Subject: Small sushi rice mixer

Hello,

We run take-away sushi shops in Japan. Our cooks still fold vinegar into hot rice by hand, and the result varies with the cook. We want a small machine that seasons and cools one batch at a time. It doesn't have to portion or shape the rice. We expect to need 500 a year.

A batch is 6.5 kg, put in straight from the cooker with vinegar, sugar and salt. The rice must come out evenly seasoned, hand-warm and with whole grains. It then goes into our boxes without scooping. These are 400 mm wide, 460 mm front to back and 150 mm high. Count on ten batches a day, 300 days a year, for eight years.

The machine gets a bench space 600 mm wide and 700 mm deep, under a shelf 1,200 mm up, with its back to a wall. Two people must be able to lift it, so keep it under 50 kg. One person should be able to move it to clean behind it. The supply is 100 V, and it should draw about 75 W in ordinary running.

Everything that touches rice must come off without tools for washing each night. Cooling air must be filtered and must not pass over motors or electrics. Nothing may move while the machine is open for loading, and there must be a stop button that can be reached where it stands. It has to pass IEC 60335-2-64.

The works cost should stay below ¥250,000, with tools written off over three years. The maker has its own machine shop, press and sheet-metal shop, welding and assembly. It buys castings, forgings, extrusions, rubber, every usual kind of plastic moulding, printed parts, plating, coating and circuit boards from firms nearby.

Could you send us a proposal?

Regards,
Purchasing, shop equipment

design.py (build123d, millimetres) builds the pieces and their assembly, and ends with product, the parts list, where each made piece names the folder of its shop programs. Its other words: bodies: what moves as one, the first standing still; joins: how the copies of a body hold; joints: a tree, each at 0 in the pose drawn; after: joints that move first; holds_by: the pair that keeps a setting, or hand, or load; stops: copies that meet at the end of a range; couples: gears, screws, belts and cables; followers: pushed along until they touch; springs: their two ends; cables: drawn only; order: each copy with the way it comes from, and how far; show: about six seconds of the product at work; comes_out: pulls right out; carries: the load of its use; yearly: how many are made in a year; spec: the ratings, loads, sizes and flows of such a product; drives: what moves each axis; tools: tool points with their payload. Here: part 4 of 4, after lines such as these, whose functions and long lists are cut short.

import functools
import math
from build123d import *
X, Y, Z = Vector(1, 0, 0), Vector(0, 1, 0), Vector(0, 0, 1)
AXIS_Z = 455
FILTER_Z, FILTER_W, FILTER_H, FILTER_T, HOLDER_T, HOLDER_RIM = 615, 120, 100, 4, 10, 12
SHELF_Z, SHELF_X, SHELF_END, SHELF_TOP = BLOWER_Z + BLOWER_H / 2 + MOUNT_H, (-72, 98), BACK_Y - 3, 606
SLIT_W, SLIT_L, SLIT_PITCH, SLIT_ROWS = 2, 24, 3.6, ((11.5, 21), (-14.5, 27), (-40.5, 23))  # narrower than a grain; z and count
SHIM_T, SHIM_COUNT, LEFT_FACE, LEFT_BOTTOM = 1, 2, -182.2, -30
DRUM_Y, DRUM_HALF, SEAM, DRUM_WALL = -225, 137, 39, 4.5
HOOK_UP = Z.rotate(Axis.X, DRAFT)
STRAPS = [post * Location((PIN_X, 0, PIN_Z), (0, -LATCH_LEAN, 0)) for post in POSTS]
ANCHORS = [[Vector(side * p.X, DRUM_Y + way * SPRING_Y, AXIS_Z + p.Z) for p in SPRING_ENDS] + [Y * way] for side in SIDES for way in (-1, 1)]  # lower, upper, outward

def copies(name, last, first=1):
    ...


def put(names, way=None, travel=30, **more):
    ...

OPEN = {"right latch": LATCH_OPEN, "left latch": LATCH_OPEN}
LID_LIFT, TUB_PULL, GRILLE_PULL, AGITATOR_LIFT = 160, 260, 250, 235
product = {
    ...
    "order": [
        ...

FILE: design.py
        {"group": "blower", "steps": [put("Blower bracket-1"), put(copies("Rubber mount", 3), -Z, 15), put(copies("Mount nut", 3), Z, 15), put("Inlet seal-1", -Z, 15), put(["Blower-1", "Blower wheel-1"], -Z, 20),
                                      put(copies("Blower screw", 3), -Z, 12), put("Outlet seal-1", in_place="wound")]},
        put("@blower", Y, 190), put(copies("Bracket screw", 3), Y, 12), put("Intake duct-1", Z, 110), put(copies("Duct screw", 4), Z, 110),
        put(["Mains switch-1", "Fuse holder-1"], Y, 40), put("Fuse holder nut-1", -Y, 35), put("Cord gland-1", -Z, 15), put("Gland nut-1", Z, 15), put("Mains plug-1", Y, 40),
        put("Leakage breaker-1", path=[[0, -20, 0], [0, 0, 90], [0, 80, 0]]), put(copies("Breaker screw", 2), Y, 12),
        *[put(f"{name}-{k}", way, 15) for k, way in ((1, Z), (2, -Z)) for name in ("Earth lug", "Toothed washer", "Earth nut")],
        {"group": "front", "steps": [put("Front cover-1"), put(copies("Hook", 2), Z, 10), put("Hook plate-1", path=[list(HOOK_UP * -3), [0, 170, 0]]), put(copies("Hook screw", 4), -HOOK_UP, 25), put(["Touch panel-1", "Touch glass-1"], -Y, 40),
                                     put("Panel clamp-1", Y, 30), put(copies("Panel screw", 2), Y, 10)]},
        put("@front", -Y, 230), put(copies("Front cover screw", 4), -Y, 15), put("Stop button-1", -Y, 40), put("Stop contact block-1", Y, 20), put("Hub key-1", Z, 10),
        *[{"group": f"strap {k}", "steps": [put(f"Catch-{k}"), put(copies("Catch insert", 2 * k, 2 * k - 1), place.x_axis.direction, 10), put(f"Latch strap-{k}", place.x_axis.direction, 40),
                                            put(copies("Catch screw", 2 * k, 2 * k - 1), place.x_axis.direction, 12), put(f"Reflector-{k}", Y, 10)]}
          for k, place in enumerate(STRAPS, 1)],
        {"group": "disc", "steps": [put("Guard disc-1"), put("Air hood-1", -Y, 10)]},
        {"group": "carrier", "steps": [
            put("Beam-1"), put("Beam stiffener-1", X), put("Beam stiffener-2", -X), put(copies("Beam stiffener", 4, 3), -Z),
            put("Right arm-1", X), put("Left arm-1", -X), put(copies("Latch post", 2), Z), put("Air shroud-1", Y, 50), put(copies("Beam nut", 4), -Y, 15), put("V-ring-1", Y, 15),
            put(copies("Latch rest", 2), Z, 40), put("Rest screw-1", X, 12), put("Rest screw-2", -X, 12),
            put("Hub-1", -Y, 50), put(copies("Hub lock washer", 4), Y, 55), put(copies("Hub screw", 4), Y, 55), put("@disc", path=[[0, -15, 0], [0, 0, 300]]),
            put([*copies("Tub stop", 2), *copies("Disc screw", 2)], -Y, 15), put(copies("Tub stop screw", 2), -Y, 50),
            put("Right guide-1", path=[[-14, 0, 0], [0, -180, 0]]), *[put(shim, X) for shim in copies("Guide shim", SHIM_COUNT)], put("Left guide-1", X),
            put(copies("Guide screw", 3), X, 18), put(copies("Guide screw", 6, 4), -X, 18),
            put("Ring half-1", Z, 80), put("Ring half-2", -Z, 80), put(copies("Ring screw", 4), X, 12), put(copies("Ring screw", 8, 5), -X, 12)]},
        put("@carrier", -Y, 70), put("End washer-1", -Y, 35), put("Shaft lock washer-1", -Y, 35), put("Shaft screw-1", -Y, 50),
        {"group": "agitator", "steps": [put(copies("Agitator rod", 2)), put(copies("Agitator bar", 3), -X, 10), put(copies("Agitator bar", 6, 4), X, 10)]},
        {"group": "grille", "steps": [put("Air grille-1"), put(copies("Agitator pin", 2), -Y, 10)]},
        {"group": "tub", "steps": [put("Tub-1"), put("@agitator", Z, AGITATOR_LIFT), put("@grille", Y, GRILLE_PULL)]},
        put("@tub", -Y, TUB_PULL), put(["Ball plunger-1", "Plunger ball-1"], -X, 55), put("Lid-1", Z, LID_LIFT),
        *[put(f"@strap {k}", place.x_axis.direction, 40) for k, place in enumerate(STRAPS, 1)], put(copies("Latch pin", 2), -Y, 90), put(copies("Pin clip", 2), X, 20), put(copies("Pin clip", 4, 3), -X, 20),
        *[put([f"{name}-{k}" for name in names], path=[list(out * 25), [math.copysign(50, low.X), 0, 0]])
          for names in (("Post anchor nut", "Anchor nut"), ("Post anchor", "Strap anchor")) for k, (low, _, out) in enumerate(ANCHORS, 1)],
        put(copies("Latch spring", 2), X, 40), put(copies("Latch spring", 4, 3), -X, 40),
        {"group": "rear", "steps": [put("Rear cover-1"), put("Filter holder-1", Y, 10), put(copies("Holder screw", 4), -Y, 15), put("Duct seal-1", -Y, 45)]},
        put("@rear", Y, 60), put(copies("Rear cover screw", 6), Y, 12), put("Air filter-1", Z, 120),
    ],
    "show": [
        {"move": OPEN, "seconds": 0.5}, {"move": {"lid": 130}, "seconds": 0.8}, {"move": {"lid": 0}, "seconds": 0.8}, {"move": {"right latch": 0, "left latch": 0}, "seconds": 0.5},
        {"move": {"drum": 360, "blower": 3600}, "seconds": 6, "steady": True},
    ],
    "carries": [{"on": ["Tub-1"], "newtons": 64}, {"on": ["Tray-1"], "newtons": 90}],
    "spec": {"size": [496, 604, 896], "grams": 42000, "volts": 100, "watts": 75, "loads": [{"joint": "drum", "newton_metres": 15}],
             "flows": [{"of": "air", "bar": 0.003, "in": [0, SHELF_END - 2, FILTER_Z], "out": [0, DRUM_Y + DRUM_HALF - DRUM_WALL / 2, AXIS_Z + SLIT_ROWS[0][0]], "bore": 1.5}]},
}
